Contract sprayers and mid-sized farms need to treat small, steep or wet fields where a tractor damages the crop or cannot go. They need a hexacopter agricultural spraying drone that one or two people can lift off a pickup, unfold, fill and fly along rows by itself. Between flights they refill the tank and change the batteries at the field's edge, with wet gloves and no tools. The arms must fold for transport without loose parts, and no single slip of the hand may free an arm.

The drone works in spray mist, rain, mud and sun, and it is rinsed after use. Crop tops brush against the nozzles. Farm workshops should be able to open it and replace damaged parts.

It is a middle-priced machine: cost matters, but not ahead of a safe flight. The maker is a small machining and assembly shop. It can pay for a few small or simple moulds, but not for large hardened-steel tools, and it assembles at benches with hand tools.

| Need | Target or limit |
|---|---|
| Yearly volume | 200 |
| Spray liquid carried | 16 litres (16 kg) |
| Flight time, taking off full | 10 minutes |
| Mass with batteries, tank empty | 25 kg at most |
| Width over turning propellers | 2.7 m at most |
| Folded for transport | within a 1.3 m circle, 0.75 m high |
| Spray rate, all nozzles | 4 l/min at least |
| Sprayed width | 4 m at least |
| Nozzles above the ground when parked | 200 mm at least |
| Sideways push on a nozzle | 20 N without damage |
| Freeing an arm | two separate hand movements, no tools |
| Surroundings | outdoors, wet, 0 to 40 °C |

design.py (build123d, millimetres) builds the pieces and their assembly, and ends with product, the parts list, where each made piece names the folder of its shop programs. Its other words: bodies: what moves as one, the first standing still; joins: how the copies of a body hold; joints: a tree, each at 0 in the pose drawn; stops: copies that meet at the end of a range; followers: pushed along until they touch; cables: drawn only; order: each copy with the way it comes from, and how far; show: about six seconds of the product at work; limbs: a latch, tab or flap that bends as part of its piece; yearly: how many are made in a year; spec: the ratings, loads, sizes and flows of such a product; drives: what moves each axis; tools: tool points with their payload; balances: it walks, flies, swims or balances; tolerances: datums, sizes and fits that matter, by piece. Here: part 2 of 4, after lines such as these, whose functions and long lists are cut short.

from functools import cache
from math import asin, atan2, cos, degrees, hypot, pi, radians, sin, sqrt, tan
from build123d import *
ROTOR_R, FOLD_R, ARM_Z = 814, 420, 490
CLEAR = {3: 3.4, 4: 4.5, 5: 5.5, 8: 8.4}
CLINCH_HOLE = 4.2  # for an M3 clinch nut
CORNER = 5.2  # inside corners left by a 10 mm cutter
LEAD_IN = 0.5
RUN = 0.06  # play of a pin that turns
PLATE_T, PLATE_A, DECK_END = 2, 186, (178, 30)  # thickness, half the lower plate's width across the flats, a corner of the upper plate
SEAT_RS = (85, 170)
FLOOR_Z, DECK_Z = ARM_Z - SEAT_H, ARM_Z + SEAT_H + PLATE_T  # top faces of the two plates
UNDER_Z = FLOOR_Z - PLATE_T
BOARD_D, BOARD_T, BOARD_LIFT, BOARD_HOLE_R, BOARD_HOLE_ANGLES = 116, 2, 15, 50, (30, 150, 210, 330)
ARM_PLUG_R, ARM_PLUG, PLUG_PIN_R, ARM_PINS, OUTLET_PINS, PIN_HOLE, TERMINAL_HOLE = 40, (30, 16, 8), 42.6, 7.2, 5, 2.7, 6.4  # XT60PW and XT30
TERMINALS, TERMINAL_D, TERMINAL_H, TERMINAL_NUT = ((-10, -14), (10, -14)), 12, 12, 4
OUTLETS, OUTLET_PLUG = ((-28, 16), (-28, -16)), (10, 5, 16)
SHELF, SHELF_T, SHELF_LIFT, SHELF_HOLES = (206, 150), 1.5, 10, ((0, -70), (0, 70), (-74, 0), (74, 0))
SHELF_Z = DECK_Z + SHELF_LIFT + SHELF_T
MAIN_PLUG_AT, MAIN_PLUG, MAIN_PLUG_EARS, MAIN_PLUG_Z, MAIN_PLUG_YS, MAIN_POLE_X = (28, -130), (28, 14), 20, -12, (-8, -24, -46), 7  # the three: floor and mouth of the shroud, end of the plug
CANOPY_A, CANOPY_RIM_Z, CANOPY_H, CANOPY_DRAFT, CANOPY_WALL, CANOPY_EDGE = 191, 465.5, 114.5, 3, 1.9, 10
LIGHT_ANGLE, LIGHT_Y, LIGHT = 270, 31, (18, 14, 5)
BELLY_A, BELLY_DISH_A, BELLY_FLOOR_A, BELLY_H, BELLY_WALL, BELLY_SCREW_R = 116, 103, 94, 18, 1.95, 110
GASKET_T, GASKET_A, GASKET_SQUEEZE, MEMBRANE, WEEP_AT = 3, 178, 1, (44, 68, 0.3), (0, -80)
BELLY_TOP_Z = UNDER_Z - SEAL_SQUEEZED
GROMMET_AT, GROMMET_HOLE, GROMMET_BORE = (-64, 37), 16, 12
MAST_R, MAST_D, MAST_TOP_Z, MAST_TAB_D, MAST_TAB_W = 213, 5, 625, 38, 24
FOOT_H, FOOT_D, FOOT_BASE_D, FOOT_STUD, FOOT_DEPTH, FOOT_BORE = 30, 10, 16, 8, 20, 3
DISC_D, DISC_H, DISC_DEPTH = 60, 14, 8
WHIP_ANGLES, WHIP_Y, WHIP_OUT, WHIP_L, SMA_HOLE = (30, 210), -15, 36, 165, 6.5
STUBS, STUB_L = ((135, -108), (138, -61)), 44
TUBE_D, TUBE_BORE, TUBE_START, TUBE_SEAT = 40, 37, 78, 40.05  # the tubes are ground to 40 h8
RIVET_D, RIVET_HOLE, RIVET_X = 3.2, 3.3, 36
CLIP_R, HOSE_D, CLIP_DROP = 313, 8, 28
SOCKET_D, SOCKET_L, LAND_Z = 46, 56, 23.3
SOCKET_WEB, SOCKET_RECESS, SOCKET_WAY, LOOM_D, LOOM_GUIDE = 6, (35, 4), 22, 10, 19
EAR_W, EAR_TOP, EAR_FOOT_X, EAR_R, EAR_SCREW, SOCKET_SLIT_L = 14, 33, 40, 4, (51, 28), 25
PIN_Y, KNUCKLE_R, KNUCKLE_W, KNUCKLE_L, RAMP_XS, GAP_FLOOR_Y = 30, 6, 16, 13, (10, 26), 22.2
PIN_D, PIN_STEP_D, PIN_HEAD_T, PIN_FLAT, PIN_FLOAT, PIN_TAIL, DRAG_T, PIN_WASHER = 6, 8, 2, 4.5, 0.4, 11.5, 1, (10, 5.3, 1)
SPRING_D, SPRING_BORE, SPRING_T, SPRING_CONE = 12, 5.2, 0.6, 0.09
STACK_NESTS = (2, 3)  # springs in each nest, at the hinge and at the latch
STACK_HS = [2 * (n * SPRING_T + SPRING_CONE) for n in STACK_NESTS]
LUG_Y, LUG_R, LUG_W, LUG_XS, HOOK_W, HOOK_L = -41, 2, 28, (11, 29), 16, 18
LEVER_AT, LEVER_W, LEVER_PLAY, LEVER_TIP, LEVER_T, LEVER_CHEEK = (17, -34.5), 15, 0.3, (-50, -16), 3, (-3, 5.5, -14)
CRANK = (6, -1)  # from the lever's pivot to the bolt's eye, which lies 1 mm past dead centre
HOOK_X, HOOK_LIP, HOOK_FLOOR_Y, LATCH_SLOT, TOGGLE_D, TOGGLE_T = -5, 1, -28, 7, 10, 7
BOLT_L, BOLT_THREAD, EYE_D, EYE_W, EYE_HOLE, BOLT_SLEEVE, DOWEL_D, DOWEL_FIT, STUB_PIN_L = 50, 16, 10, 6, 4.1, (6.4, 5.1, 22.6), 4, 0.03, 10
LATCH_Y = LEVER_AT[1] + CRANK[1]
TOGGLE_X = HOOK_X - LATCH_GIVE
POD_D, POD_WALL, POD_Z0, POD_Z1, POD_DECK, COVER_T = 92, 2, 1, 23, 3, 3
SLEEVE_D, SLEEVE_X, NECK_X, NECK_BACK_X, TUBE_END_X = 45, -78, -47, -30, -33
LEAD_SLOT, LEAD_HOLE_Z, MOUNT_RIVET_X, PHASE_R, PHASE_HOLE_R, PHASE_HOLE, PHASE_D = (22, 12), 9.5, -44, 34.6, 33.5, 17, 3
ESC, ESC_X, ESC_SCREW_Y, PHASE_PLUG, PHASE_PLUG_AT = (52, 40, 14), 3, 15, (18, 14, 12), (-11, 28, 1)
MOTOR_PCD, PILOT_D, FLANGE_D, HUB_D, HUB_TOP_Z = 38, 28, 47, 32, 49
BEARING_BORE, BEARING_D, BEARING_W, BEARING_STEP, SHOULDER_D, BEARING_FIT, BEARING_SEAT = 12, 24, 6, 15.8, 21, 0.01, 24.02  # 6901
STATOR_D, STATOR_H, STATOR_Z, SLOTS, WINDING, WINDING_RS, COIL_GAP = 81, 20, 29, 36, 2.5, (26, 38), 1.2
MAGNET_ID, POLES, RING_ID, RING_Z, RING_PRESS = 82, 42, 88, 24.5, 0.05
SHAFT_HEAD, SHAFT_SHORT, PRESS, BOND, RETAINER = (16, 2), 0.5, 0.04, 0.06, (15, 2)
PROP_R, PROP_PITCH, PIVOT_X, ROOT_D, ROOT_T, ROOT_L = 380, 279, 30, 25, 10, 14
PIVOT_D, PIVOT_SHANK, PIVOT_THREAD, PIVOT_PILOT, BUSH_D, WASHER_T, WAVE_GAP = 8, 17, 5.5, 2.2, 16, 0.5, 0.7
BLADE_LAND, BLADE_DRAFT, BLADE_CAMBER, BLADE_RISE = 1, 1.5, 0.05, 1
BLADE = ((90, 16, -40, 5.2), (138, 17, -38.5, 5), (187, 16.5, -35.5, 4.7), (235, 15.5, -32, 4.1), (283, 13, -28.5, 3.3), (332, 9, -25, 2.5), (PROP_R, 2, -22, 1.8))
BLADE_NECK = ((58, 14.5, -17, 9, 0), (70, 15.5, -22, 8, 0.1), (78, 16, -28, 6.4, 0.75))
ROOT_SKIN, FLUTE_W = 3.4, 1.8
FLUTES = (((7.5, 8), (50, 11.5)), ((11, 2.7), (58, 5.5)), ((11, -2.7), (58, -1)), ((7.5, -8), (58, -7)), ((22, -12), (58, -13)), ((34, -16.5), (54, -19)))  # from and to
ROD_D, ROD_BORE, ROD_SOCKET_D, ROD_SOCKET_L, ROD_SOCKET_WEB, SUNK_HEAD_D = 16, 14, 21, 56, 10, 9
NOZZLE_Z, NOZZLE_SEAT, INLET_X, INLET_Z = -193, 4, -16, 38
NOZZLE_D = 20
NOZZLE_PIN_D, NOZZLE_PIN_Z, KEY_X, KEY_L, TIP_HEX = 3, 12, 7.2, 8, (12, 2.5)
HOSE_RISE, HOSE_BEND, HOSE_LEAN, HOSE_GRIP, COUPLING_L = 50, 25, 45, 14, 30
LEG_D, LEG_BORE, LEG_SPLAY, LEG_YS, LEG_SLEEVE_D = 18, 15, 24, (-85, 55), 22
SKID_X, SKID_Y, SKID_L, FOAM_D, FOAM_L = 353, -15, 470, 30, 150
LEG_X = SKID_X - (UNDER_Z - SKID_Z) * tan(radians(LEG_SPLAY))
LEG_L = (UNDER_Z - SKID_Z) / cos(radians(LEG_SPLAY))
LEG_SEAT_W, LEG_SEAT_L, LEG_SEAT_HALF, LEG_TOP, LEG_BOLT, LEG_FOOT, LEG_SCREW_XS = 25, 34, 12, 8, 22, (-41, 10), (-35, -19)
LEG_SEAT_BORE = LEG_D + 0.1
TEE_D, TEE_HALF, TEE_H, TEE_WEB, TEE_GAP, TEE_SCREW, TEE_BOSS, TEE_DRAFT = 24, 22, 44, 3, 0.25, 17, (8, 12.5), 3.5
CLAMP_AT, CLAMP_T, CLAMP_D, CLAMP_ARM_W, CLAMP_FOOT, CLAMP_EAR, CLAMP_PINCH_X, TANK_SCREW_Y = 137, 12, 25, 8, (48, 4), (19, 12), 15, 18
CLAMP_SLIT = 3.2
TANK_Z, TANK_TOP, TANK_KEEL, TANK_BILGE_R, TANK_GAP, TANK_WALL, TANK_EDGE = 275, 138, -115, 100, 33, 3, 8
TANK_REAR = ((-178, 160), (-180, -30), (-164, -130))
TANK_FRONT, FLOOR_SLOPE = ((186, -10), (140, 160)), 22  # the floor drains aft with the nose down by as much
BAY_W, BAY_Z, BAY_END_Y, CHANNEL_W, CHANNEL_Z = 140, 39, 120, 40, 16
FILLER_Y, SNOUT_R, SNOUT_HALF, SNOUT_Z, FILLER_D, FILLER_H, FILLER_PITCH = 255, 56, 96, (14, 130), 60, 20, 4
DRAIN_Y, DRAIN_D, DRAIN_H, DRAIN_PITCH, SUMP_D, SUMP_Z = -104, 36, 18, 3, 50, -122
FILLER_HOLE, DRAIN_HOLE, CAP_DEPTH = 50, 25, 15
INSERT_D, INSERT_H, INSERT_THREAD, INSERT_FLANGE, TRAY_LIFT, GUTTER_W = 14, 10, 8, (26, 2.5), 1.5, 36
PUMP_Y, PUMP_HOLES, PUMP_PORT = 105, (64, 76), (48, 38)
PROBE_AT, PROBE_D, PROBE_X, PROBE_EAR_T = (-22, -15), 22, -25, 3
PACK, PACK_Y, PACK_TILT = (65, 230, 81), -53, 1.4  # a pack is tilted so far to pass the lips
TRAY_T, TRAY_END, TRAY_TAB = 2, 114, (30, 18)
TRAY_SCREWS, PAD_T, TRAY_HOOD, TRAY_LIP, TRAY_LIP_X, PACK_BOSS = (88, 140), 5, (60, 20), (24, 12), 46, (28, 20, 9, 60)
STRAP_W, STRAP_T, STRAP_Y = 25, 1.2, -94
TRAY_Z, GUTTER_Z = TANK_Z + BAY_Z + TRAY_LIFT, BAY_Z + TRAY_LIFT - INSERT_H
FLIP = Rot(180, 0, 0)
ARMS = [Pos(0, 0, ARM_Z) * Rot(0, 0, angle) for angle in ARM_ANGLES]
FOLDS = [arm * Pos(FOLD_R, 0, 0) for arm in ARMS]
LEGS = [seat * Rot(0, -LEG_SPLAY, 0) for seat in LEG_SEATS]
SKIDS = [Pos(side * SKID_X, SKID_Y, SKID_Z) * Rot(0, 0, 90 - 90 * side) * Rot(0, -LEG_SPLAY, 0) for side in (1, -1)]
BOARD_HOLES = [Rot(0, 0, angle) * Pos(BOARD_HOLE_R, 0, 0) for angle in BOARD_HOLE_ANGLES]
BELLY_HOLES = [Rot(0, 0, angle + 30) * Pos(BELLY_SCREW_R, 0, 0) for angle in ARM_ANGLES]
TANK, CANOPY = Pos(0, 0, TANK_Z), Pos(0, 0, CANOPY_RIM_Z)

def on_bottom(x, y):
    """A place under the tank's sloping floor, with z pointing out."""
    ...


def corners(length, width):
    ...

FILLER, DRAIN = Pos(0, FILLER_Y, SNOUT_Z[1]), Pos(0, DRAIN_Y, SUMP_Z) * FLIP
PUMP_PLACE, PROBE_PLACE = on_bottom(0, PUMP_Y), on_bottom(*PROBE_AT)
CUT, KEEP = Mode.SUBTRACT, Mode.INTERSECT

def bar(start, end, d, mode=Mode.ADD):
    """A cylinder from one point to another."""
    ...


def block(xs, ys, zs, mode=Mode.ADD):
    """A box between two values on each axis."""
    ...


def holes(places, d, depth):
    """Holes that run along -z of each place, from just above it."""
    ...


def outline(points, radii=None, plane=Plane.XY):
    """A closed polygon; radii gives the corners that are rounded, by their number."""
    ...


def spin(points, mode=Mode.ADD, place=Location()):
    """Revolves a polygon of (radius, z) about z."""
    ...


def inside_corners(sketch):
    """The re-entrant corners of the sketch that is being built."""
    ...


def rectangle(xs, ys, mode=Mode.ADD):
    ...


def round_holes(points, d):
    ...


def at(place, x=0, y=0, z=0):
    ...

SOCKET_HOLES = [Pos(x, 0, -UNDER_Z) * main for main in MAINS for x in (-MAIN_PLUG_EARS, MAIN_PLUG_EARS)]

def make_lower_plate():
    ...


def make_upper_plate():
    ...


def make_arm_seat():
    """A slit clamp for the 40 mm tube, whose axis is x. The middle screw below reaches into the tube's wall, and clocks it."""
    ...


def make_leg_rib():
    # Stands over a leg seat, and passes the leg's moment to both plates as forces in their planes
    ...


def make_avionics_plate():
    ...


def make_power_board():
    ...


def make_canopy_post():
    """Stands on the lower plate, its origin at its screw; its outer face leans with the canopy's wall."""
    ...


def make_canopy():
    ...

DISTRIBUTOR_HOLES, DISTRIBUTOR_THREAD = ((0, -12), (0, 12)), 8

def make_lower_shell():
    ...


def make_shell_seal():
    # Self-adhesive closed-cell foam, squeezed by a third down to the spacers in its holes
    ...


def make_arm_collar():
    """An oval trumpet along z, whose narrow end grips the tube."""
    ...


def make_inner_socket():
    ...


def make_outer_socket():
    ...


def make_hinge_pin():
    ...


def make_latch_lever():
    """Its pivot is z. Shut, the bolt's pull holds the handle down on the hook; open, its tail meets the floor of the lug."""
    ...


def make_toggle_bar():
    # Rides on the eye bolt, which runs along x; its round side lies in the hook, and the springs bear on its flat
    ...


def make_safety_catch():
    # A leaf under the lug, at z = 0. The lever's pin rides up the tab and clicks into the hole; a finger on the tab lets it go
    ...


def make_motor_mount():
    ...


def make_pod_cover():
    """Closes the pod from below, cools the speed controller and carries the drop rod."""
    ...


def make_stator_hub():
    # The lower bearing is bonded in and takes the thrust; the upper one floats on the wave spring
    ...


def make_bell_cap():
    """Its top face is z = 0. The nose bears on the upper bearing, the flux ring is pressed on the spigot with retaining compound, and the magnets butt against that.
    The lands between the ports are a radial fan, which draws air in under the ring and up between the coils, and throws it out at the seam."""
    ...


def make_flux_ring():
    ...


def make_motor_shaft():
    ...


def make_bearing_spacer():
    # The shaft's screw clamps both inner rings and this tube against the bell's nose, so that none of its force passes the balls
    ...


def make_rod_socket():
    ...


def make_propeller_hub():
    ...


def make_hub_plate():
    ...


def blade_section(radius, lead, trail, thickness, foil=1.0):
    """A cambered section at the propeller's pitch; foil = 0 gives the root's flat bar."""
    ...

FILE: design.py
@cache
def make_left_blade():
    """Turns anticlockwise. The pivot is z, and the blade points along x. Narrow flutes along the pull core the neck from below, between ribs of its full depth."""
    root = blade_section(PIVOT_X + ROOT_L, ROOT_D / 2, -ROOT_D / 2, ROOT_T, 0)
    with BuildPart() as blade:
        with BuildSketch(Plane.XY.offset(-ROOT_T / 2)):
            Circle(ROOT_D / 2)
            rectangle((0, 2 * ROOT_L), (-ROOT_D / 2, ROOT_D / 2))
        extrude(amount=ROOT_T, taper=BLADE_DRAFT)
        block((ROOT_L, 3 * ROOT_L), (-ROOT_D, ROOT_D), (-ROOT_T, ROOT_T), CUT)
        loft([root, *(blade_section(*row) for row in (*BLADE_NECK, BLADE[0]))], ruled=True)
        with BuildSketch(Plane.XY.offset(-ROOT_T), mode=Mode.PRIVATE) as flutes:
            for start, end in FLUTES:
                SlotCenterPoint((Vector(start) + Vector(end)) / 2, end, FLUTE_W)
        add(extrude(flutes.sketch, 2 * ROOT_T, taper=1, mode=Mode.PRIVATE) & (Pos(0, 0, -ROOT_SKIN) * blade.part), mode=CUT)
        loft([blade_section(*row) for row in BLADE])
        bar((0, 0, -ROOT_T), (0, 0, ROOT_T), BUSH_D, CUT)
    return blade.part


def make_blade_bush():
    # Moulded into the blade's eye, where it spreads the pull of 2 kN at full speed
    with BuildPart() as bush:
        with BuildSketch():
            Circle(BUSH_D / 2)
            Circle((PIVOT_D + DOWEL_FIT) / 2, mode=CUT)
        extrude(amount=ROOT_T / 2, both=True)
    return bush.part


def make_right_blade():
    with BuildPart() as blade:
        add(make_left_blade())
        mirror(about=Plane.XZ, mode=Mode.REPLACE)
    return blade.part


# Landing gear
def make_leg_seat():
    # Screwed under the lower plate at z = 0; the leg leaves toward +x and down
    leg, splay = Rot(0, -LEG_SPLAY, 0), radians(LEG_SPLAY)
    outer, inner = (at(leg, x, 0, -LEG_SEAT_L)[::2] for x in (LEG_SEAT_HALF, -LEG_SEAT_HALF))
    top, (toe, foot) = LEG_SEAT_HALF / cos(splay), LEG_FOOT
    with BuildPart() as seat:
        extrude(outline([(toe, 0), (toe, -foot), (foot * tan(splay) - top, -foot), tuple(inner), tuple(outer), (top, 0)], {1: 2, 2: CORNER + 1, 3: 1, 4: 1}, Plane.XZ), LEG_SEAT_W / 2, both=True)
        bore = LEG_SEAT_BORE / 2
        spin([(0, -LEG_TOP), (bore, -LEG_TOP), (bore, LEAD_IN - LEG_SEAT_L), (bore + LEAD_IN + 0.1, -LEG_SEAT_L - 0.1), (0, -LEG_SEAT_L - 0.1)], CUT, leg)
        bar(at(leg, 0, -LEG_SEAT_W, -LEG_BOLT), at(leg, 0, LEG_SEAT_W, -LEG_BOLT), CLEAR[3], CUT)
        holes([Pos(x, 0, 0) for x in LEG_SCREW_XS], CLEAR[4], foot + 1)
    return seat.part


CLAMP_FACE_X = INSERT_H - TANK_GAP


def make_tank_clamp():
    """A slit ring on the leg, whose axis is z, with a foot for the tank at -x."""
    with BuildPart() as clamp:
        with BuildSketch() as plan:
            Circle(CLAMP_D / 2)
            rectangle((CLAMP_FACE_X, 0), (-CLAMP_ARM_W / 2, CLAMP_ARM_W / 2))
            rectangle((CLAMP_FACE_X, CLAMP_FACE_X + CLAMP_FOOT[1]), (-CLAMP_FOOT[0] / 2, CLAMP_FOOT[0] / 2))
            rectangle((0, CLAMP_EAR[0]), (-CLAMP_EAR[1] / 2, CLAMP_EAR[1] / 2))
            fillet([v for v in inside_corners(plan) if v.X < 0], 3.2)
            fillet(inside_corners(plan), 1.6)
            Circle(LEG_D / 2, mode=CUT)
            rectangle((0, CLAMP_EAR[0]), (-CLAMP_SLIT / 2, CLAMP_SLIT / 2), CUT)
        extrude(amount=CLAMP_T / 2, both=True)
        bar((CLAMP_PINCH_X, -CLAMP_EAR[1], 0), (CLAMP_PINCH_X, 0, 0), CLEAR[3], CUT)
        bar((CLAMP_PINCH_X, 0, 0), (CLAMP_PINCH_X, CLAMP_EAR[1], 0), 3, CUT)
        for y in (-TANK_SCREW_Y, TANK_SCREW_Y):
            bar((CLAMP_FACE_X, y, 0), (CLAMP_FACE_X + CLAMP_FOOT[1], y, 0), CLEAR[4], CUT)
    return clamp.part


def tee_blank():
    """Half a tee, before its seats: the skid runs along y, the leg along z, and the halves part at x = TEE_GAP."""
    lean, leg = tan(radians(TEE_DRAFT)) * TEE_D, TEE_D - 0.2
    web = [(-TEE_HALF, 0), (TEE_HALF, 0), (TEE_HALF, TEE_SCREW + 3), (TEE_D / 2 - 2, TEE_H - 8), (2 - TEE_D / 2, TEE_H - 8), (-TEE_HALF, TEE_SCREW + 3)]
    with BuildPart() as tee:
        extrude(outline(web, {2: 4, 5: 4}, Plane.YZ), TEE_GAP + TEE_WEB, dir=(1, 0, 0))
        bar((0, -TEE_HALF, 0), (0, TEE_HALF, 0), TEE_D)
        bar((0, 0, 0), (0, 0, TEE_H), leg)
        for plane, d, length in ((Plane.XZ.offset(-TEE_HALF), TEE_D, 2 * TEE_HALF), (Plane.XY, leg, TEE_H - 14)):
            with BuildSketch(plane) as root:
                Circle(d / 2)
                rectangle((0.1, TEE_GAP + TEE_WEB), (-d / 2 - 2 if d == leg else 0, d / 2 + 2))
                fillet([v for v in inside_corners(root) if v.X > TEE_WEB], TEE_WEB / 2)
            extrude(amount=length)
        bar((0, 0, 0), (TEE_BOSS[1], 0, 0), TEE_BOSS[0])
        for x, less in ((TEE_GAP, 0), (TEE_D, lean)):
            with BuildSketch(Plane.YZ.offset(x)):
                rectangle((less - TEE_HALF, TEE_HALF - less), (-TEE_D, TEE_H - less))
        loft(ruled=True, mode=KEEP)
    return tee.part


def make_tee_half():
    with BuildPart() as tee:
        add(tee_blank())
        bar((0, -TEE_H, 0), (0, TEE_H, 0), LEG_D, CUT)
        bar((0, 0, 0), (0, 0, 2 * TEE_H), LEG_D, CUT)
        holes([Pos(TEE_GAP + TEE_WEB, y, TEE_SCREW) * Rot(0, 90, 0) for y in (-TEE_SCREW, TEE_SCREW)], CLEAR[3], TEE_WEB)
        bar((0, 0, 0), (TEE_D, 0, 0), CLEAR[3], CUT)
    return tee.part


FOOT_SEAT_D, FOOT_RELIEF = MAST_D + 0.1, (3.2, 2)
FOOT_TOP = [(FOOT_SEAT_D / 2 + 1, FOOT_H), (FOOT_D / 2, FOOT_H - 6), (FOOT_D / 2, 5), (FOOT_BASE_D / 2, 2), (FOOT_BASE_D / 2, 0)]
FOOT_THREAD = [(FOOT_RELIEF[0], -FOOT_STUD), (4, 4 - FOOT_RELIEF[0] - FOOT_STUD), (4, 0)]


def make_mast_foot():
    """Stands on its tab at z = 0, on an M8 stud; the antenna's cable runs through it."""
    r, width = FOOT_RELIEF
    with BuildPart() as foot:
        spin([(0, -FOOT_STUD), *FOOT_THREAD, *FOOT_TOP[::-1], (0, FOOT_H)])
        spin([(r, 0), (5, 0), (5, -width), (r, -width)], CUT)
        holes([Pos(0, 0, FOOT_H)], FOOT_SEAT_D, FOOT_DEPTH)
        holes([Pos(0, 0, FOOT_H)], FOOT_BORE, FOOT_H + FOOT_STUD)
    return foot.part


# Tank
def inset(profile, wall):
    """A face drawn in by the wall."""
    return Face(profile.face().outer_wire().offset_2d(-wall)) if wall else profile.face()


def tank_section():
    """Seen from behind: sides parallel to the legs, round bilges, and the battery bay with its channel."""
    splay = radians(LEG_SPLAY)
    side_x = lambda z: LEG_X + (UNDER_Z - TANK_Z - z) * tan(splay) - TANK_GAP / cos(splay)
    dead_rise = asin((-TANK_KEEL - TANK_BILGE_R) / (side_x(0) - TANK_BILGE_R / cos(splay)))
    corner_z = (TANK_KEEL + side_x(0) * tan(dead_rise)) / (1 + tan(splay) * tan(dead_rise))
    half = [(side_x(corner_z), corner_z), (side_x(TANK_TOP), TANK_TOP), (BAY_W / 2 + 1, TANK_TOP), (BAY_W / 2, BAY_Z), (CHANNEL_W / 2 + 1, BAY_Z), (CHANNEL_W / 2, CHANNEL_Z)]
    radii = [TANK_BILGE_R, 16, 10, 3, 9, 4]
    return outline([(0, TANK_KEEL), *half, *((-x, z) for x, z in half[::-1])], dict(enumerate([200, *radii, *radii[::-1]])), Plane.XZ)


def tank_snout(wall):
    # Carries the filler out from under the canopy
    tip = FILLER_Y + SNOUT_R
    step, top = SNOUT_Z
    plan = outline([(-SNOUT_HALF, BAY_END_Y), (SNOUT_HALF, BAY_END_Y), (SNOUT_R - 4, tip), (4 - SNOUT_R, tip)], {0: 10, 1: 10, 2: SNOUT_R - 6, 3: SNOUT_R - 6}, Plane.XY.offset(top - wall))
    with BuildPart() as snout:
        extrude(inset(plan, wall), top - TANK_KEEL, dir=(0, 0, -1))
        split(bisect_by=Plane(on_bottom(0, FILLER_Y)).offset(-step - wall), keep=Keep.BOTTOM)
        fillet([edge for face in snout.faces() if abs(face.normal_at().Z) > 0.5 for edge in face.edges()], TANK_EDGE - wall)
    return snout.part


def tank_gutters(wall):
    # Two grooves across the bay's floor hold the tray's bosses, and drain into the channel
    with BuildPart() as gutters:
        with BuildSketch(Plane.XY.offset(GUTTER_Z - wall)):
            with Locations((0, PACK_Y)), GridLocations(0, TRAY_SCREWS[1], 1, 2):
                SlotCenterToCenter(TRAY_SCREWS[0], GUTTER_W + 2 * wall)
        extrude(amount=INSERT_H + wall, taper=-3)
        fillet(gutters.edges().group_by(Axis.Z)[0], 3 + wall)
    return gutters.part


@cache
def tank_body(wall=0.0):
    """The tank's skin, or with a wall the room inside."""
    section = inset(tank_section(), wall)
    side = inset(outline([*TANK_REAR, tuple(on_bottom(0, DRAIN_Y).position)[1:], *TANK_FRONT], {1: 200, 4: 22}, Plane.YZ), wall)
    with BuildPart() as body:
        extrude(section, 250, both=True)
        extrude(side, 250, both=True, mode=KEEP)
        fillet([e for e in body.edges() if on_outline(e, section) and on_outline(e, side)], TANK_EDGE - wall)
        add(tank_snout(wall))
        fillet(body.edges(Select.NEW), TANK_WALL + wall)
        add(tank_gutters(wall), mode=CUT)
        fillet(body.edges(Select.NEW), TANK_WALL + 1 - wall)
        bar((0, DRAIN_Y, SUMP_Z / 2), (0, DRAIN_Y, SUMP_Z + wall), SUMP_D - 2 * wall)
        fillet(body.edges(Select.NEW), 1 + wall)
        fillet(body.edges().sort_by(Axis.Z)[0], TANK_WALL + 2 - wall)
    return body.part


def on_outline(edge, profile):
    """Whether the edge lies on the skin that the profile sweeps."""
    normal, point = profile.normal_at(), edge @ 0.5
    return profile.outer_wire().distance_to(point - normal * point.dot(normal)) < 1e-3


def make_tank():
    """Takes 16 litres, with 5 of air and foam above them. Only the two necks pierce its wall."""
    with BuildPart() as tank:
        add(tank_body())
        add(tank_body(TANK_WALL), mode=CUT)
        holes([FILLER], FILLER_HOLE, 2 * TANK_WALL)
        holes([DRAIN], DRAIN_HOLE, 2 * TANK_WALL)
    return tank.part


def tray_slots():
    """Lightening slots."""
    with BuildSketch() as slots:
        with GridLocations(0, 24, 1, 8):
            SlotOverall(66, 12)
    return slots.sketch


HOOD_H = 2 * TRAY_T + PAD_T + PACK[2] + 0.5
# Middle, width, end, way of the bend, and height over all
TRAY_FLANGES = [(0, TRAY_HOOD[0], 1, 1, HOOD_H), *((x, TRAY_LIP[0], -1, 1, TRAY_LIP[1]) for x in (-TRAY_LIP_X, TRAY_LIP_X)), (0, TRAY_TAB[0], -1, -1, TRAY_TAB[1] + TRAY_T)]


def make_battery_tray():
    """Its underside is z = 0. The packs slide under the hood in front and drop behind the two lips; the tab between these hangs in the tank's channel."""
    end, t = TRAY_END, TRAY_T
    with BuildPart() as tray:
        with BuildSketch():
            RectangleRounded(2 * PACK[0], 2 * end - 2 * t, 5)
            add(tray_slots(), mode=CUT)
            round_holes(corners(*TRAY_SCREWS), CLEAR[4])
        extrude(amount=t)
        for x, width, way, up, height in TRAY_FLANGES:
            back = end + 2 * t - TRAY_HOOD[1]
            top = [(back, height), (back, height - t), (end + t, height - t)] if way > 0 else [(end + t, height)]
            points = [(end + t, t), (end - t, t), (end - t, 0), (end + 2 * t, 0), (end + 2 * t, height), *top]
            radii = {0: t, 3: 2 * t, **({4: 2 * t, 7: t} if way > 0 else {})}
            extrude(outline([(way * y, t / 2 + up * (z - t / 2)) for y, z in points], radii, Plane.YZ.offset(x)), width / 2, both=True)
    return tray.part


def make_battery_pad():
    with BuildPart() as pad:
        with BuildSketch():
            RectangleRounded(2 * PACK[0], 2 * (TRAY_END - TRAY_T), 5)
            round_holes(corners(*TRAY_SCREWS), 10)
        extrude(amount=PAD_T)
    return pad.part


# Standard parts
def key_socket(across_flats, z, depth):
    add(Solid.extrude(Face(Wire.make_polygon([(across_flats / sqrt(3) * cos(k * pi / 3), across_flats / sqrt(3) * sin(k * pi / 3), z) for k in range(6)])), (0, 0, -depth)), mode=CUT)


def hexagon(across_flats, z0, z1, mode=Mode.ADD):
    add(Solid.extrude(Face(Wire.make_polygon([(across_flats / sqrt(3) * cos(k * pi / 3), across_flats / sqrt(3) * sin(k * pi / 3), z0) for k in range(6)])), (0, 0, z1 - z0)), mode=mode)


def make_cap_screw(d, length):
    """ISO 4762."""
    head, key = {3: (5.5, 2.5), 4: (7, 3), 5: (8.5, 4)}[d]
    with BuildPart() as screw:
        bar((0, 0, -length), (0, 0, 0), d)
        bar((0, 0, 0), (0, 0, d), head)
        key_socket(key, d, d / 2)
    return screw.part


def make_button_screw(d, length):
    """ISO 7380."""
    head, height, key = 1.9 * d, 0.55 * d, d / 2 + 0.5
    with BuildPart() as screw:
        spin([(0, -length), (d / 2, -length), (d / 2, 0), (head / 2, 0), (head / 2, 0.2 * height), (0.36 * head, 0.75 * height), (0.22 * head, height), (0, height)])
        key_socket(key, height, 0.6 * height)
    return screw.part


def make_sunk_screw(d, length):
    """ISO 10642; the top of its head is z = 0."""
    head = 1.12 * d
    with BuildPart() as screw:
        spin([(0, -length), (d / 2, -length), (d / 2, d / 2 - head), (head, 0), (0, 0)])
        key_socket(d / 2 + 0.5, 0, 0.4 * d)
    return screw.part


def make_eye_bolt():
    """GB 798, M5. The eye's axis is z, and the shank points along -x."""
    with BuildPart() as bolt:
        Cylinder(EYE_D / 2, EYE_W)
        bar((0, 0, 0), (-BOLT_L, 0, 0), 5)
        Cylinder(EYE_HOLE / 2, EYE_W, mode=CUT)
    return bolt.part


def make_disc_spring():
    """As fitted; its inner edge stands on z = 0."""
    with BuildPart() as spring:
        spin([(SPRING_BORE / 2, 0), (SPRING_D / 2, SPRING_CONE), (SPRING_D / 2, SPRING_CONE + SPRING_T), (SPRING_BORE / 2, SPRING_T)])
    return spring.part


def make_blind_rivet(sleeve_d):
    """ISO 16585, closed end, as set through a sleeve and its tube; the head bears at z = 0."""
    r, back = RIVET_D / 2, (TUBE_BORE - sleeve_d) / 2 - 0.14
    with BuildPart() as rivet:
        spin([(0, back - 2.5), (r, back - 2.5), (r + 0.7, back - 1), (r + 0.7, back), (r, back), (r, 0), (RIVET_D, 0), (RIVET_D, 0.3), (r, 1), (1, 1), (1, 0), (0, 0)])
    return rivet.part


def make_clinch_nut():
    """M3, of hardened stainless steel; its body stands on the sheet at z = 0."""
    with BuildPart() as nut:
        spin([(1.5, -0.9), (CLINCH_HOLE / 2, -0.9), (CLINCH_HOLE / 2, 0), (3.15, 0), (3.15, 1.5), (1.5, 1.5)])
    return nut.part


def make_lock_nut(d):
    """ISO 10511."""
    across_flats, body, collar, height = {3: (5.5, 2.4, 5.2, 4), 5: (8, 4.7, 7.5, 6.2)}[d]
    with BuildPart() as nut:
        hexagon(across_flats, 0, body)
        bar((0, 0, 0), (0, 0, height), collar)
        bar((0, 0, 0), (0, 0, height), d, CUT)
    return nut.part


def make_thin_nut(d, across_flats, height):
    with BuildPart() as nut:
        hexagon(across_flats, 0, height)
        bar((0, 0, 0), (0, 0, height), d, CUT)
    return nut.part


def make_ring(outer, inner, length):
    """A washer, bearing ring or length of tube, from z = 0 up."""
    with BuildPart() as ring:
        bar((0, 0, 0), (0, 0, length), outer)
        bar((0, 0, 0), (0, 0, length), inner, CUT)
    return ring.part


def make_bearing_ring(outer):
    low, high, play = BEARING_W / 3, 2 * BEARING_W / 3, 0.02 * outer
    with BuildPart() as ring:
        add(make_ring(BEARING_D, BEARING_STEP + 0.2, BEARING_W) if outer else make_ring(BEARING_STEP, BEARING_BORE, BEARING_W))
        add(Pos(0, 0, low - play) * make_ring(BEARING_STEP + 1 + 0.2 * outer, BEARING_BORE, high - low + 2 * play), mode=CUT if outer else Mode.ADD)
    return ring.part


def make_dowel(d, length):
    """ISO 2338."""
    with BuildPart() as pin:
        Cylinder(d / 2, length, align=(Align.CENTER, Align.CENTER, Align.MIN))
        chamfer(pin.edges().filter_by(GeomType.CIRCLE), d / 10)
    return pin.part


def make_spacer(length):
    """Hexagon spacer, M3 stud below and M3 thread above."""
    with BuildPart() as spacer:
        hexagon(5.5, 0, length)
        bar((0, 0, -5), (0, 0, 0), 3)
        bar((0, 0, length - 7), (0, 0, length), 3, CUT)
    return spacer.part


def make_blade_screw():
    """Its shoulder is drawn tight on the floor of its pilot hole, at z = 0, and the ground shank carries the blade in double shear."""
    r, top = (PIVOT_D - RUN / 2) / 2, PIVOT_SHANK + 3
    with BuildPart() as screw:
        spin([(0, top), (5.5, top), (6, top - 0.5), (6, PIVOT_SHANK), (r, PIVOT_SHANK), (r, 0), (2.5, 0), (2.5, -PIVOT_THREAD), (0, -PIVOT_THREAD)])
        key_socket(4, top, 2.5)
    return screw.part


def make_grommet(wall, hole_d=GROMMET_HOLE, bore_d=GROMMET_BORE):
    """For a wall that lies between z = 0 and its thickness."""
    hole, bore, lip = hole_d / 2, bore_d / 2, min((hole_d - bore_d) / 2, 1.5)
    with BuildPart() as grommet:
        spin([(bore, -lip), (hole + lip, -lip), (hole + lip, 0), (hole, 0), (hole, wall), (hole + lip, wall), (hole + lip, wall + lip), (bore, wall + lip)])
    return grommet.part


def make_lead_grommet():
    """Oval, for the mount's wall, which lies between z = 0 and its thickness."""
    (length, width), wall = LEAD_SLOT, NECK_BACK_X - TUBE_END_X
    with BuildPart() as grommet:
        for z, height, more, mode in ((-1, 1, 2, Mode.ADD), (0, wall, 0, Mode.ADD), (wall, 1, 2, Mode.ADD), (-1, wall + 2, -2, CUT)):
            with BuildSketch(Plane.XY.offset(z)):
                SlotOverall(length + more, width + more)
            extrude(amount=height, mode=mode)
    return grommet.part


def make_vent_membrane():
    with BuildPart() as membrane:
        with BuildSketch():
            RectangleRounded(*MEMBRANE[:2], 10)
        extrude(amount=-MEMBRANE[2])
    return membrane.part


# Carbon tubes, bought to length and drilled in a jig
INNER_TUBE_L = FOLD_R - SOCKET_WEB - TUBE_START
OUTER_TUBE_L = ROTOR_R + TUBE_END_X - FOLD_R - SOCKET_WEB
LEG_TUBE_L = LEG_L - LEG_D / 2 - LEG_TOP
ROD_L = -NOZZLE_Z - NOZZLE_SEAT + POD_Z0 - COVER_T - ROD_SOCKET_WEB


def make_inner_tube():
    """The notch in its end finds the screw in the inner seat, which lines its hole up with the screw in the outer one."""
    (notch, hole), rivet = (r - TUBE_START for r in SEAT_RS), FOLD_R - RIVET_X - TUBE_START
    with BuildPart() as tube:
        bar((0, 0, 0), (INNER_TUBE_L, 0, 0), TUBE_D)
        bar((0, 0, 0), (INNER_TUBE_L, 0, 0), TUBE_BORE, CUT)
        with BuildSketch():
            SlotCenterPoint((0, 0), (notch, 0), 4.1)
            with Locations((hole, 0)):
                Circle(4.1 / 2)
        extrude(amount=-TUBE_D, mode=CUT)
        bar((rivet, -TUBE_D, 0), (rivet, TUBE_D, 0), RIVET_HOLE, CUT)
    return tube.part


def make_outer_tube():
    """Its rivet holes set the rotor's axis parallel to the hinge pin."""
    rivet, mount = RIVET_X - SOCKET_WEB, OUTER_TUBE_L + MOUNT_RIVET_X - TUBE_END_X
    with BuildPart() as tube:
        bar((0, 0, 0), (OUTER_TUBE_L, 0, 0), TUBE_D)
        bar((0, 0, 0), (OUTER_TUBE_L, 0, 0), TUBE_BORE, CUT)
        bar((rivet, -TUBE_D, 0), (rivet, TUBE_D, 0), RIVET_HOLE, CUT)
        bar((mount, 0, -TUBE_D), (mount, 0, 0), RIVET_HOLE, CUT)
    return tube.part


def make_leg():
    """Hangs from its seat's origin along -z."""
    with BuildPart() as leg:
        bar((0, 0, -LEG_TOP), (0, 0, -LEG_TOP - LEG_TUBE_L), LEG_D)
        bar((0, 0, -LEG_TOP), (0, 0, -LEG_TOP - LEG_TUBE_L), LEG_BORE, CUT)
        bar((0, -LEG_D, -LEG_BOLT), (0, LEG_D, -LEG_BOLT), 3.1, CUT)
    return leg.part


def make_drop_rod():
    """Stands in the nozzle body, and is drilled together with it for the pin."""
    with BuildPart() as rod:
        add(make_ring(ROD_D, ROD_BORE, ROD_L))
        bar((0, -ROD_D, NOZZLE_PIN_Z - NOZZLE_SEAT), (0, ROD_D, NOZZLE_PIN_Z - NOZZLE_SEAT), NOZZLE_PIN_D, CUT)
    return rod.part


def make_skid():
    """Lies along y, drilled for the bolt of each tee."""
    with BuildPart() as skid:
        bar((0, -SKID_L / 2, 0), (0, SKID_L / 2, 0), LEG_D)
        bar((0, -SKID_L / 2, 0), (0, SKID_L / 2, 0), LEG_BORE, CUT)
        for y in LEG_YS:
            bar((-LEG_D, y - SKID_Y, 0), (LEG_D, y - SKID_Y, 0), 3.1, CUT)
    return skid.part


FOAM_END = (LEG_YS[1] - LEG_YS[0]) / 2 + TEE_HALF + FOAM_L


def make_skid_sleeve():
    """Its closed end is z = 0."""
    with BuildPart() as sleeve:
        bar((0, 0, 0), (0, 0, FOAM_L), FOAM_D)
        fillet(sleeve.edges().sort_by(Axis.Z)[0], 8)
        bar((0, 0, FOAM_END - SKID_L / 2), (0, 0, FOAM_L), LEG_D - 1, CUT)
    return sleeve.part

# Motor and electrics
def make_stator():
    """Laminated stack with its wound teeth, from z = 0 up; air passes between the coils."""
    r, (inner, outer) = STATOR_D / 2, WINDING_RS
    with BuildPart() as stator:
        add(make_ring(STATOR_D, HUB_D, STATOR_H))
        with PolarLocations(r, SLOTS):
            Box(4, 1.6, 2 * STATOR_H + 2, mode=CUT)
        spin([(inner, -WINDING), (outer, -WINDING), (outer, STATOR_H + WINDING), (inner, STATOR_H + WINDING)])
        with PolarLocations(r, SLOTS):
            Box(2 * (r - inner - 3), COIL_GAP, 3 * STATOR_H, mode=CUT)
    return stator.part


def make_magnet_set():
    """Arc magnets in their spacing cage."""
    with BuildPart() as magnets:
        add(make_ring(RING_ID - BOND, MAGNET_ID, STATOR_H))
        with PolarLocations(MAGNET_ID / 2, POLES):
            Box(4, 1, 2 * STATOR_H + 2, mode=CUT)
    return magnets.part


def make_speed_controller():
    """The motor's socket is potted into the lobe at its side."""
    (x, y, _), width = PHASE_PLUG_AT, PHASE_PLUG[1]
    with BuildPart() as controller:
        with BuildSketch():
            with Locations((ESC_X, 0)):
                RectangleRounded(*ESC[:2], 6)
            rectangle((x - 3, x + 6), (0, y + width / 2 + 1))
        extrude(amount=ESC[2])
        add(Pos(*PHASE_PLUG_AT) * make_phase_plug(), mode=CUT)
        for y in (-ESC_SCREW_Y, ESC_SCREW_Y):
            bar((0, y, 0), (0, y, 7), 3, CUT)
    return controller.part


def make_phase_plug():
    """MT60, lying along x; its three-cornered body keys it."""
    length, width, height = PHASE_PLUG
    with BuildPart() as plug:
        with BuildSketch(Plane.YZ):
            add(outline([(3.5 - width / 2, 3.5), (width / 2 - 3.5, 3.5), (0, height - 3.5)]))
            offset(amount=3.5)
        extrude(amount=length)
    return plug.part


def make_module(length, width, height):
    """A cased board on its adhesive pad."""
    with BuildPart() as module:
        with BuildSketch():
            RectangleRounded(length, width, 3)
        extrude(amount=height)
        chamfer(module.edges().group_by(Axis.Z)[-1], 1)
    return module.part


def make_arm_plug():
    """A mated XT60 pair, lying on the board along x; its cut corners key it."""
    length, width, height = ARM_PLUG
    with BuildPart() as plug:
        block((0, length), (-width / 2, width / 2), (0, height))
        chamfer(plug.edges().filter_by(Axis.X).group_by(Axis.Y)[-1], 2.5)
    return plug.part


def make_outlet_plug():
    """A mated XT30 pair, upright."""
    with BuildPart() as plug:
        Box(*OUTLET_PLUG, align=(Align.CENTER, Align.CENTER, Align.MIN))
        chamfer(plug.edges().filter_by(Axis.Z).group_by(Axis.X)[-1], 1.5)
    return plug.part


def make_terminal():
    """A soldered post with the main lead's lug on it."""
    with BuildPart() as terminal:
        bar((0, 0, 0), (0, 0, TERMINAL_H), TERMINAL_D)
        bar((0, 0, -BOARD_T - 1), (0, 0, 0), TERMINAL_HOLE - 0.2)
        hexagon(10, TERMINAL_H, TERMINAL_H + TERMINAL_NUT)
    return terminal.part


def make_terminal_boot():
    """Stretched over a terminal, whose lead leaves toward -y."""
    top = TERMINAL_H + TERMINAL_NUT
    with BuildPart() as boot:
        bar((0, 0, 0), (0, 0, top + 1.5), TERMINAL_D + 3)
        fillet(boot.edges().sort_by(Axis.Z)[-1], 2)
        bar((0, 0, top / 2), (0, -TERMINAL_D, top / 2), 11)
        bar((0, 0, 0), (0, 0, top), TERMINAL_D - 0.4, CUT)
        bar((0, 0, top / 2), (0, -TERMINAL_D, top / 2), 8, CUT)
    return boot.part


SHROUD, BARB = 2, (0.8, -17)  # wall; height of the barb, and y of its back
SHROUD_Z = MAIN_PLUG_Z - MAIN_PLUG[1] / 2 - SHROUD


def make_main_socket():
    """The aircraft's half, which is dead when unplugged. Its flange lies under the lower plate at z = 0, and its pins lie deep in a shroud that opens aft."""
    (length, width), (floor, mouth, _), (barb, back) = MAIN_PLUG, MAIN_PLUG_YS, BARB
    with BuildPart() as part:
        with BuildSketch():
            RectangleRounded(2 * MAIN_PLUG_EARS + 10, width + 6, 4)
            round_holes([(-MAIN_PLUG_EARS, 0), (MAIN_PLUG_EARS, 0)], CLEAR[3])
        extrude(amount=-3)
        with BuildSketch():
            RectangleRounded(length, width, 3)
        extrude(amount=32)
        for more, end, mode in ((SHROUD, width / 2, Mode.ADD), (0.1, floor, CUT)):
            with BuildSketch(Plane.XZ.offset(-mouth)):
                with Locations((0, MAIN_PLUG_Z)):
                    RectangleRounded(length + 2 * more, width + 2 * more, 3 + more)
            extrude(amount=mouth - end, mode=mode)
        for x in (-MAIN_POLE_X, MAIN_POLE_X):
            bar((x, floor, MAIN_PLUG_Z), (x, mouth + 2, MAIN_PLUG_Z), 8)
        extrude(outline([(back, SHROUD_Z), (back - 3, SHROUD_Z), (back, SHROUD_Z - barb)], plane=Plane.YZ), 3, both=True)
    return part.part


def make_main_plug():
    """A pack's half, whose live contacts are sunk in its bores. The latch clicks over the shroud's barb, and a thumb on its tail lifts it."""
    (length, width), (floor, _, end), (barb, back) = MAIN_PLUG, MAIN_PLUG_YS, BARB
    arm = SHROUD_Z - barb - 0.1
    with BuildPart() as plug:
        with BuildSketch(Plane.XZ.offset(-end)):
            with Locations((0, MAIN_PLUG_Z)):
                RectangleRounded(length, width, 3)
        extrude(amount=end - floor)
        for x in (-MAIN_POLE_X, MAIN_POLE_X):
            bar((x, floor, MAIN_PLUG_Z), (x, floor - 15, MAIN_PLUG_Z), 8, CUT)
        block((-3, 3), (end + 9, end + 11), (arm, MAIN_PLUG_Z))
        extrude(outline([(end, arm), (end, arm - 1.5), (back + 3, arm - 1.5), (back + 3, arm), (back + 0.1, arm + barb), (back + 0.1, arm)], plane=Plane.YZ), 3, both=True)
    return plug.part


def make_antenna_disc():
    with BuildPart() as disc:
        bar((0, 0, -DISC_H), (0, 0, 0), DISC_D)
        fillet(disc.edges().filter_by(GeomType.CIRCLE), 3.5)
        bar((0, 0, -DISC_H), (0, 0, DISC_DEPTH - DISC_H), MAST_D + 0.1, CUT)
    return disc.part


SMA_D, SMA_NUT = 6.35, (8, 2)  # 1/4-36 bulkhead


def make_whip():
    """Its bulkhead stud passes the wall at z = 0; the rod stands upright beyond the knee."""
    knee = Pos(0, 0, WHIP_OUT) * Rot(0, CANOPY_DRAFT - 90, 0)
    with BuildPart() as whip:
        spin([(0, -7), (SMA_D / 2, -7), (SMA_D / 2, 0), (4.5, 0), (4.5, 16), (5.5, 17), (5.5, WHIP_OUT), (0, WHIP_OUT)])
        spin([(0, -7), (5, -7), (6.2, -5), (6.2, 0.68 * WHIP_L), (3.5, 0.78 * WHIP_L), (3, WHIP_L - 1), (2, WHIP_L), (0, WHIP_L)], place=knee)
    return whip.part


def make_stub():
    with BuildPart() as stub:
        spin([(0, -7), (SMA_D / 2, -7), (SMA_D / 2, 0), (4.2, 0), (4.2, 12), (3.5, 14), (3.2, STUB_L - 1), (2.2, STUB_L), (0, STUB_L)])
    return stub.part


def make_status_light():
    with BuildPart() as light:
        block((CANOPY_A + 2 - LIGHT[0], CANOPY_A + 2), (-LIGHT[1] / 2, LIGHT[1] / 2), (0, LIGHT[2]))
        fillet(light.edges().filter_by(Axis.Z), 1.5)
    return light.part


def make_pack():
    """Its leads leave the boss on top toward -y, through a moulded strain relief."""
    width, length, height, y = PACK_BOSS
    with BuildPart() as pack:
        Box(*PACK, align=(Align.CENTER, Align.CENTER, Align.MIN))
        fillet(pack.edges(), 3)
        block((-width / 2, width / 2), (y, y + length), (PACK[2], PACK[2] + height))
    return pack.part


def make_strap():
    height = TRAY_T + PAD_T + PACK[2]
    with BuildPart() as strap:
        with BuildSketch(Plane.XZ):
            with Locations((0, height / 2)):
                RectangleRounded(2 * (PACK[0] + STRAP_T), height + 2 * STRAP_T, STRAP_T + 0.1)
                Rectangle(2 * PACK[0], height, mode=CUT)
        extrude(amount=STRAP_W / 2, both=True)
    return strap.part


# Liquid circuit
def make_tank_insert():
    """A blind boss, spin-welded on the outside of the tank's skin at z = 0. A jig places it once the tank has shrunk."""
    (flange, t), r = INSERT_FLANGE, INSERT_D / 2
    with BuildPart() as insert:
        revolve(outline([(0, 0), (flange / 2, 0), (flange / 2, t), (r, t + 1), (r, INSERT_H), (0, INSERT_H)], {3: 2}, Plane.XZ), Axis.Z)
        holes([Pos(0, 0, INSERT_H)], 4, INSERT_THREAD)
    return insert.part


def make_tank_neck(d, height, hole):
    """Its flange lies on the tank's skin at z = 0, and its spigot stands in the hole."""
    r, spigot = d / 2, hole / 2
    with BuildPart() as neck:
        spin([(spigot - 2, -TANK_WALL), (spigot, -TANK_WALL), (spigot, 0), (r + 2, 0), (r + 2, 2), (r, 2), (r, height), (spigot - 2, height)])
    return neck.part


def make_filler_cap():
    """Seats on the neck at z = 0; the boss holds the breather."""
    r = FILLER_D / 2
    with BuildPart() as cap:
        spin([(1, 0), (r, 0), (r, -CAP_DEPTH), (r + 5, -CAP_DEPTH), (r + 5, 1), (r + 3, 3), (10, 3), (9, 6), (1, 6)])
        with PolarLocations(r + 8, 12):
            Cylinder(5, 3 * CAP_DEPTH, mode=CUT)
    return cap.part


OUTLET_PORT = (34, -10)


def make_tank_outlet():
    """Screws on the neck, whose end is z = 0, with a mesh filter above and a 12 mm push-in port toward +y."""
    r, (reach, z) = DRAIN_D / 2, OUTLET_PORT
    with BuildPart() as outlet:
        spin([(0, -20), (12, -20), (r + 2, -15), (r + 4.5, -7), (r + 4.5, CAP_DEPTH), (r, CAP_DEPTH), (r, 0), (10, 0), (10, 58), (0, 58)])
        bar((0, 0, z), (0, reach, z), 18)
        bar((0, 0, z - 5), (0, 0, 56), 17, CUT)
        bar((0, 0, z), (0, reach, z), 9, CUT)
        for height in (28, 39, 50):
            block((-11, 11), (-5, 5), (height - 4, height + 4), CUT)
    return outlet.part


PUMP_FOOT_T, PUMP_REACH, METER_PORT = 3, 42, (-30, 24)


def make_pump():
    """Its foot stands at z = 0 with the motor along x; the head's inlet looks along +y and its outlet along -y."""
    x, z = PUMP_PORT
    with BuildPart() as pump:
        with BuildSketch():
            RectangleRounded(PUMP_HOLES[0] + 16, PUMP_HOLES[1] + 14, 7)
            round_holes(corners(*PUMP_HOLES), CLEAR[4])
        extrude(amount=PUMP_FOOT_T)
        block((-26, 26), (-14, 14), (0, z))
        bar((-62, 0, z), (x - 30, 0, z), 54)
        with BuildSketch(Plane.YZ.offset(x - 30)):
            with Locations((0, z)):
                RectangleRounded(58, 58, 12)
        extrude(amount=44)
        bar((x, -PUMP_REACH, z), (x, PUMP_REACH, z), 20)
        bar((x, -PUMP_REACH, z), (x, PUMP_REACH, z), 7, CUT)
        bar((x, PUMP_REACH - HOSE_GRIP, z), (x, PUMP_REACH, z), 12, CUT)
    return pump.part


def make_flow_meter():
    """Its stem plugs into the pump's inlet, whose mouth is z = 0; the suction hose comes in from -y."""
    y, z = METER_PORT
    with BuildPart() as meter:
        bar((0, 0, -HOSE_GRIP), (0, 0, z), 12)
        bar((0, -13, z), (0, 13, z), 36)
        bar((0, y, z), (0, 0, z), 18)
        bar((0, 0, -HOSE_GRIP), (0, 0, z), 8, CUT)
        bar((0, y, z), (0, 6, z), 9, CUT)
    return meter.part


def make_level_probe():
    """Senses the liquid through the tank's wall; its ear lies on an insert at the origin."""
    with BuildPart() as probe:
        with Locations((PROBE_X, 0, 0.2)):
            Cylinder(PROBE_D / 2, 12, align=(Align.CENTER, Align.CENTER, Align.MIN))
        chamfer(probe.edges().sort_by(Axis.Z)[-1], 2)
        with BuildSketch(Plane.XY.offset(INSERT_H)):
            SlotCenterPoint((PROBE_X / 2, 0), (0, 0), 11)
            Circle(CLEAR[4] / 2, mode=CUT)
        extrude(amount=PROBE_EAR_T)
    return probe.part


DISTRIBUTOR_H, DISTRIBUTOR_R, FEED_Z = 16, 36, -23


def make_distributor():
    """Hangs from z = 0: six push-in ports toward the arms, and the feed below them toward +y."""
    z = -DISTRIBUTOR_H / 2 - 2
    with BuildPart() as part:
        bar((0, 0, -DISTRIBUTOR_H - 2), (0, 0, 0), 44)
        bar((0, 0, FEED_Z - 7), (0, 0, 0), 16)
        bar((0, 0, FEED_Z), (0, DISTRIBUTOR_R, FEED_Z), 13)
        for d, mode in ((13, Mode.ADD), (4, CUT)):
            for angle in (0, 60, 120):
                bar(at(Rot(0, 0, angle), -DISTRIBUTOR_R, 0, z), at(Rot(0, 0, angle), DISTRIBUTOR_R, 0, z), d, mode)
        bar((0, 0, FEED_Z - 3), (0, 0, z + 3), 10, CUT)
        bar((0, 0, FEED_Z), (0, DISTRIBUTOR_R, FEED_Z), 5, CUT)
        for x, y in DISTRIBUTOR_HOLES:
            bar((x, y, 0), (x, y, -DISTRIBUTOR_THREAD), 3, CUT)
    return part.part


def make_hose_clip():
    """A tie round the tube, whose axis is z, with an eye for the hose toward -y."""
    with BuildPart() as clip:
        with BuildSketch():
            Circle(TUBE_D / 2 + 0.6)
            rectangle((-3, 3), (-CLIP_DROP, 0))
            with Locations((0, -CLIP_DROP)):
                Circle(HOSE_D / 2 + 1.4)
            round_holes([(0, -CLIP_DROP)], HOSE_D + 0.6)
            Circle(TUBE_D / 2, mode=CUT)
        extrude(amount=2.5, both=True)
    return clip.part


VALVE_X, TIP_Z = -25, -36


def make_nozzle_body():
    """The origin lies on the check valve's axis. Liquid comes down the inlet, round the seat, through it and down to the tip."""
    with BuildPart() as body:
        spin([(0, TIP_Z), (8, TIP_Z), (8, -26), (NOZZLE_D / 2, -26), (NOZZLE_D / 2, 17), (11, 17), (11, 21), (0, 21)])
        bar((0, 0, 0), (VALVE_X, 0, 0), 22)
        bar((INLET_X, 0, 0), (INLET_X, 0, INLET_Z), 11)
        bar((0, 0, NOZZLE_SEAT), (0, 0, 21), ROD_D + 0.1, CUT)
        bar((0, -NOZZLE_D, NOZZLE_PIN_Z), (0, NOZZLE_D, NOZZLE_PIN_Z), NOZZLE_PIN_D, CUT)
        bar((VALVE_X, 0, 0), (INLET_X + 3, 0, 0), 16, CUT)
        bar((VALVE_X + 0.8, 0, 0), (INLET_X + 3, 0, 0), 7)
        bar((VALVE_X, 0, 0), (0, 0, 0), 4, CUT)
        bar((0, 0, TIP_Z), (0, 0, 2.5), 10.4, CUT)
        hexagon(TIP_HEX[0], TIP_Z, TIP_Z + TIP_HEX[1], CUT)
        bar((INLET_X, 0, 6), (INLET_X, 0, INLET_Z), 5, CUT)
        bar((INLET_X, 0, INLET_Z - HOSE_GRIP), (INLET_X, 0, INLET_Z), HOSE_D, CUT)
    return body.part


def make_check_valve():
    """The cap with its sprung diaphragm, which lifts at 0.7 bar."""
    with BuildPart() as valve:
        spin([(0, 0), (11, 0), (11, -3), (15, -3), (17, 0), (17, 9), (12, 19), (9, 21), (0, 21)])
        with PolarLocations(20, 8):
            Cylinder(4, 40, mode=CUT)
    return valve.part


def make_strainer():
    with BuildPart() as strainer:
        spin([(3, -1), (5.9, -1), (5.9, 0), (4.2, 0), (4.2, 24), (0, 24), (0, 23), (3, 23)])
        for z in (7, 17):
            block((-5, 5), (-1.5, 1.5), (z - 4, z + 4), CUT)
    return strainer.part


def make_nozzle_tip():
    """Its fan spreads along x. The hexagon keys it in the body, so that on every arm the fan lies square to the line of flight."""
    with BuildPart() as tip:
        spin([(0, -21), (3.5, -21), (5.5, -18), (5.5, -3), (7.5, -3), (7.5, 0), (0, 0)])
        hexagon(TIP_HEX[0] - 0.1, 0, TIP_HEX[1] - 1)
        spin([(0, -21), (0.5, -21), (0.5, -19), (3, -16), (3, TIP_HEX[1]), (0, TIP_HEX[1])], CUT)
        block((-6, 6), (-0.5, 0.5), (-21, -19.5), CUT)
    return tip.part


def make_nozzle_cap():
    with BuildPart() as cap:
        revolve(outline([(0, 10), (0, -16), (8, -16), (15, -2), (15, 10)], {2: 3, 3: 12, 4: 3}, Plane.XZ), Axis.Z)
        extrude(outline([(0, 9), (-19, 9), (-19, 0), (0, -8)], {1: 2, 2: 4}, Plane.XZ), 2, both=True)
        bar((0, 0, -3), (0, 0, 10), 16, CUT)
        bar((0, 0, -16), (0, 0, 0), 11, CUT)
    return cap.part


def make_drop_hose():
    """Rises from the nozzle's inlet and leans toward the arm."""
    turn = Pos(-HOSE_BEND, 0, HOSE_RISE) * Rot(0, -HOSE_LEAN, 0) * Pos(HOSE_BEND, 0, 0)
    with BuildPart() as hose:
        with BuildLine():
            Line((0, 0, -HOSE_GRIP), (0, 0, HOSE_RISE))
            TangentArc((0, 0, HOSE_RISE), turn.position, tangent=(0, 0, 1))
            Line(turn.position, (turn * Pos(0, 0, 9 + 11)).position)
        with BuildSketch(Plane.XY.offset(-HOSE_GRIP)):
            Circle(HOSE_D / 2)
            Circle(2.5, mode=CUT)
        sweep()
    return hose.part


def make_coupling():
    with BuildPart() as coupling:
        half = [(HOSE_D / 2, 0), (6.8, 0), (6.8, 10), (5.3, 12)]
        spin([*half, *((r, COUPLING_L - z) for r, z in half[::-1]), (HOSE_D / 2, COUPLING_L - 11), (2.5, COUPLING_L - 11), (2.5, 11), (HOSE_D / 2, 11)])
    return coupling.part


# Where the copies stand
ALONG_X, ALONG_Y = Rot(0, 90, 0), Rot(-90, 0, 0)
BOARD_Z = FLOOR_Z + BOARD_LIFT + BOARD_T  # its top face
BELLY_FLOOR_Z = BELLY_TOP_Z - BELLY_H
MAST_Z = FLOOR_Z + FOOT_H - FOOT_DEPTH
MAST_L = MAST_TOP_Z - DISC_H + DISC_DEPTH - MAST_Z
TRAY = Pos(0, PACK_Y, TRAY_Z)
PACKS = [TRAY * Pos(side * PACK[0] / 2, 0, TRAY_T + PAD_T) for side in (-1, 1)]
PUMP = TANK * PUMP_PLACE * Pos(0, 0, INSERT_H)
METER = PUMP * Pos(PUMP_PORT[0], PUMP_REACH, PUMP_PORT[1]) * ALONG_Y * Rot(0, 0, -90)
OUTLET = TANK * DRAIN * Pos(0, 0, DRAIN_H) * FLIP
TEES = [leg * Pos(0, 0, -LEG_L) for leg in LEGS]
CLAMPS = [leg * Pos(0, 0, -CLAMP_AT) for leg in LEGS]
SLEEVES = [skid * Rot(90 * end, 0, 0) * Pos(0, 0, -FOAM_END) for skid in SKIDS for end in (-1, 1)]
CLINCH_NUTS = ([Pos(0, 0, FLOOR_Z) * hole for hole in BELLY_HOLES + SOCKET_HOLES] + [Pos(0, 0, UNDER_Z) * hole * FLIP for hole in BOARD_HOLES]
               + [Pos(x, y, DECK_Z - PLATE_T) * FLIP for x, y in SHELF_HOLES])
PINCH_SCREWS = [[fold * Pos(way * EAR_SCREW[0], -EAR_W / 2, z) * Rot(90, 0, 0) for way in (-1, 1) for z in (-EAR_SCREW[1], EAR_SCREW[1])] for fold in FOLDS]
HINGES = [fold * Pos(0, PIN_Y, 0) for fold in FOLDS]
LEVERS = [fold * Pos(*LEVER_AT, 0) for fold in FOLDS]
LINKS = [lever * Pos(*CRANK, 0) for lever in LEVERS]
CATCHES = [fold * Pos(0, 0, -LUG_W / 2) for fold in FOLDS]
STACKS = [place for fold, hinge in zip(FOLDS, HINGES) for place in (hinge * Pos(0, 0, -LAND_Z - PIN_WASHER[2]) * FLIP, fold * Pos(TOGGLE_X - TOGGLE_T, LATCH_Y, 0) * Rot(0, -90, 0))]
IN_STACKS = [[Pos(0, 0, i * SPRING_T) for i in range(n)] + [Pos(0, 0, height - i * SPRING_T) * FLIP for i in reversed(range(n))]
             for n, height in zip(STACK_NESTS, STACK_HS)]
RIVETS = [fold * Pos(way * RIVET_X, 0, 0) * Rot(turn, 0, 0) * Pos(0, 0, SOCKET_D / 2) for fold in FOLDS for way in (-1, 1) for turn in (90, -90)]
WEB_T = SOCKET_WEB - SOCKET_RECESS[1]
BEARING_ZS = (POD_Z1, HUB_TOP_Z - BEARING_W)
COVER_Z = POD_Z0 - COVER_T
# name: size, place on the avionics plate, grams, what it is
MODULES = {
    "Flight controller": ((54, 72, 17), (0, 0), 90, "flight controller, agricultural, 3 IMUs and 2 barometers, 8 outputs, 5 V 5 W"),
    "Power module": ((40, 44, 15), (-78, -30), 45, "power module, 12S to 5 V 3 A, with voltage sensing"),
    "Bus hub": ((40, 36, 14), (-78, 28), 35, "CAN hub with 12 V 2 A output"),
    "Radio receiver": ((40, 44, 14), (78, -30), 30, "radio receiver 2.4 GHz, SBUS, 5 V, external antennas"),
    "Positioning module": ((40, 44, 20), (78, 30), 70, "RTK positioning module with data link, 12 V 3 W, external antennas"),
}

if __name__ == "__main__":
    lower_plate, upper_plate, arm_seat, avionics_plate, power_board = make_lower_plate(), make_upper_plate(), make_arm_seat(), make_avionics_plate(), make_power_board()
    canopy, canopy_post, lower_shell, shell_seal, arm_collar = make_canopy(), make_canopy_post(), make_lower_shell(), make_shell_seal(), make_arm_collar()
    inner_socket, outer_socket, hinge_pin, latch_lever, toggle_bar, safety_catch = make_inner_socket(), make_outer_socket(), make_hinge_pin(), make_latch_lever(), make_toggle_bar(), make_safety_catch()
    motor_mount, pod_cover, stator_hub, bell_cap, flux_ring, motor_shaft = make_motor_mount(), make_pod_cover(), make_stator_hub(), make_bell_cap(), make_flux_ring(), make_motor_shaft()
    propeller_hub, hub_plate, left_blade, right_blade, rod_socket = make_propeller_hub(), make_hub_plate(), make_left_blade(), make_right_blade(), make_rod_socket()
    leg_seat, leg_rib, tank_clamp, tee_half, mast_foot, tank, bearing_spacer = make_leg_seat(), make_leg_rib(), make_tank_clamp(), make_tee_half(), make_mast_foot(), make_tank(), make_bearing_spacer()
    cap, button, sunk, grommet = cache(make_cap_screw), cache(make_button_screw), cache(make_sunk_screw), cache(make_grommet)
    ring, spacer, dowel, lock_nut, thin_nut = cache(make_ring), cache(make_spacer), cache(make_dowel), cache(make_lock_nut), cache(make_thin_nut)
    inner_tube, outer_tube, leg, skid, skid_sleeve, blade_screw, tank_insert = make_inner_tube(), make_outer_tube(), make_leg(), make_skid(), make_skid_sleeve(), make_blade_screw(), make_tank_insert()
    stator, magnet_set, speed_controller, arm_plug, outlet_plug, terminal = make_stator(), make_magnet_set(), make_speed_controller(), make_arm_plug(), make_outlet_plug(), make_terminal()
    antenna_disc, whip, stub, pack, strap, hose_clip = make_antenna_disc(), make_whip(), make_stub(), make_pack(), make_strap(), make_hose_clip()
    nozzle_body, check_valve, strainer, nozzle_tip, nozzle_cap, drop_hose, coupling = make_nozzle_body(), make_check_valve(), make_strainer(), make_nozzle_tip(), make_nozzle_cap(), make_drop_hose(), make_coupling()
    blade_bush, eye_bolt, disc_spring, rivet, clinch_nut, drop_rod = make_blade_bush(), make_eye_bolt(), make_disc_spring(), cache(make_blind_rivet), make_clinch_nut(), make_drop_rod()
    main_socket, main_plug, phase_plug, terminal_boot, lead_grommet = make_main_socket(), make_main_plug(), make_phase_plug(), make_terminal_boot(), make_lead_grommet()
    outer_ring, inner_ring = make_bearing_ring(True), make_bearing_ring(False)
    module = {name: Pos(*spot, SHELF_Z) * make_module(*size) for name, (size, spot, *_) in MODULES.items()}
    assembly = Compound(children=[
        Pos(0, 0, UNDER_Z) * lower_plate,  # Lower plate-1
        Pos(0, 0, DECK_Z - PLATE_T) * upper_plate,  # Upper plate-1
        *[place * clinch_nut for place in CLINCH_NUTS],  # Clinch nut
        *[arm * Pos(r, 0, 0) * arm_seat for arm in ARMS for r in SEAT_RS],  # Arm seat
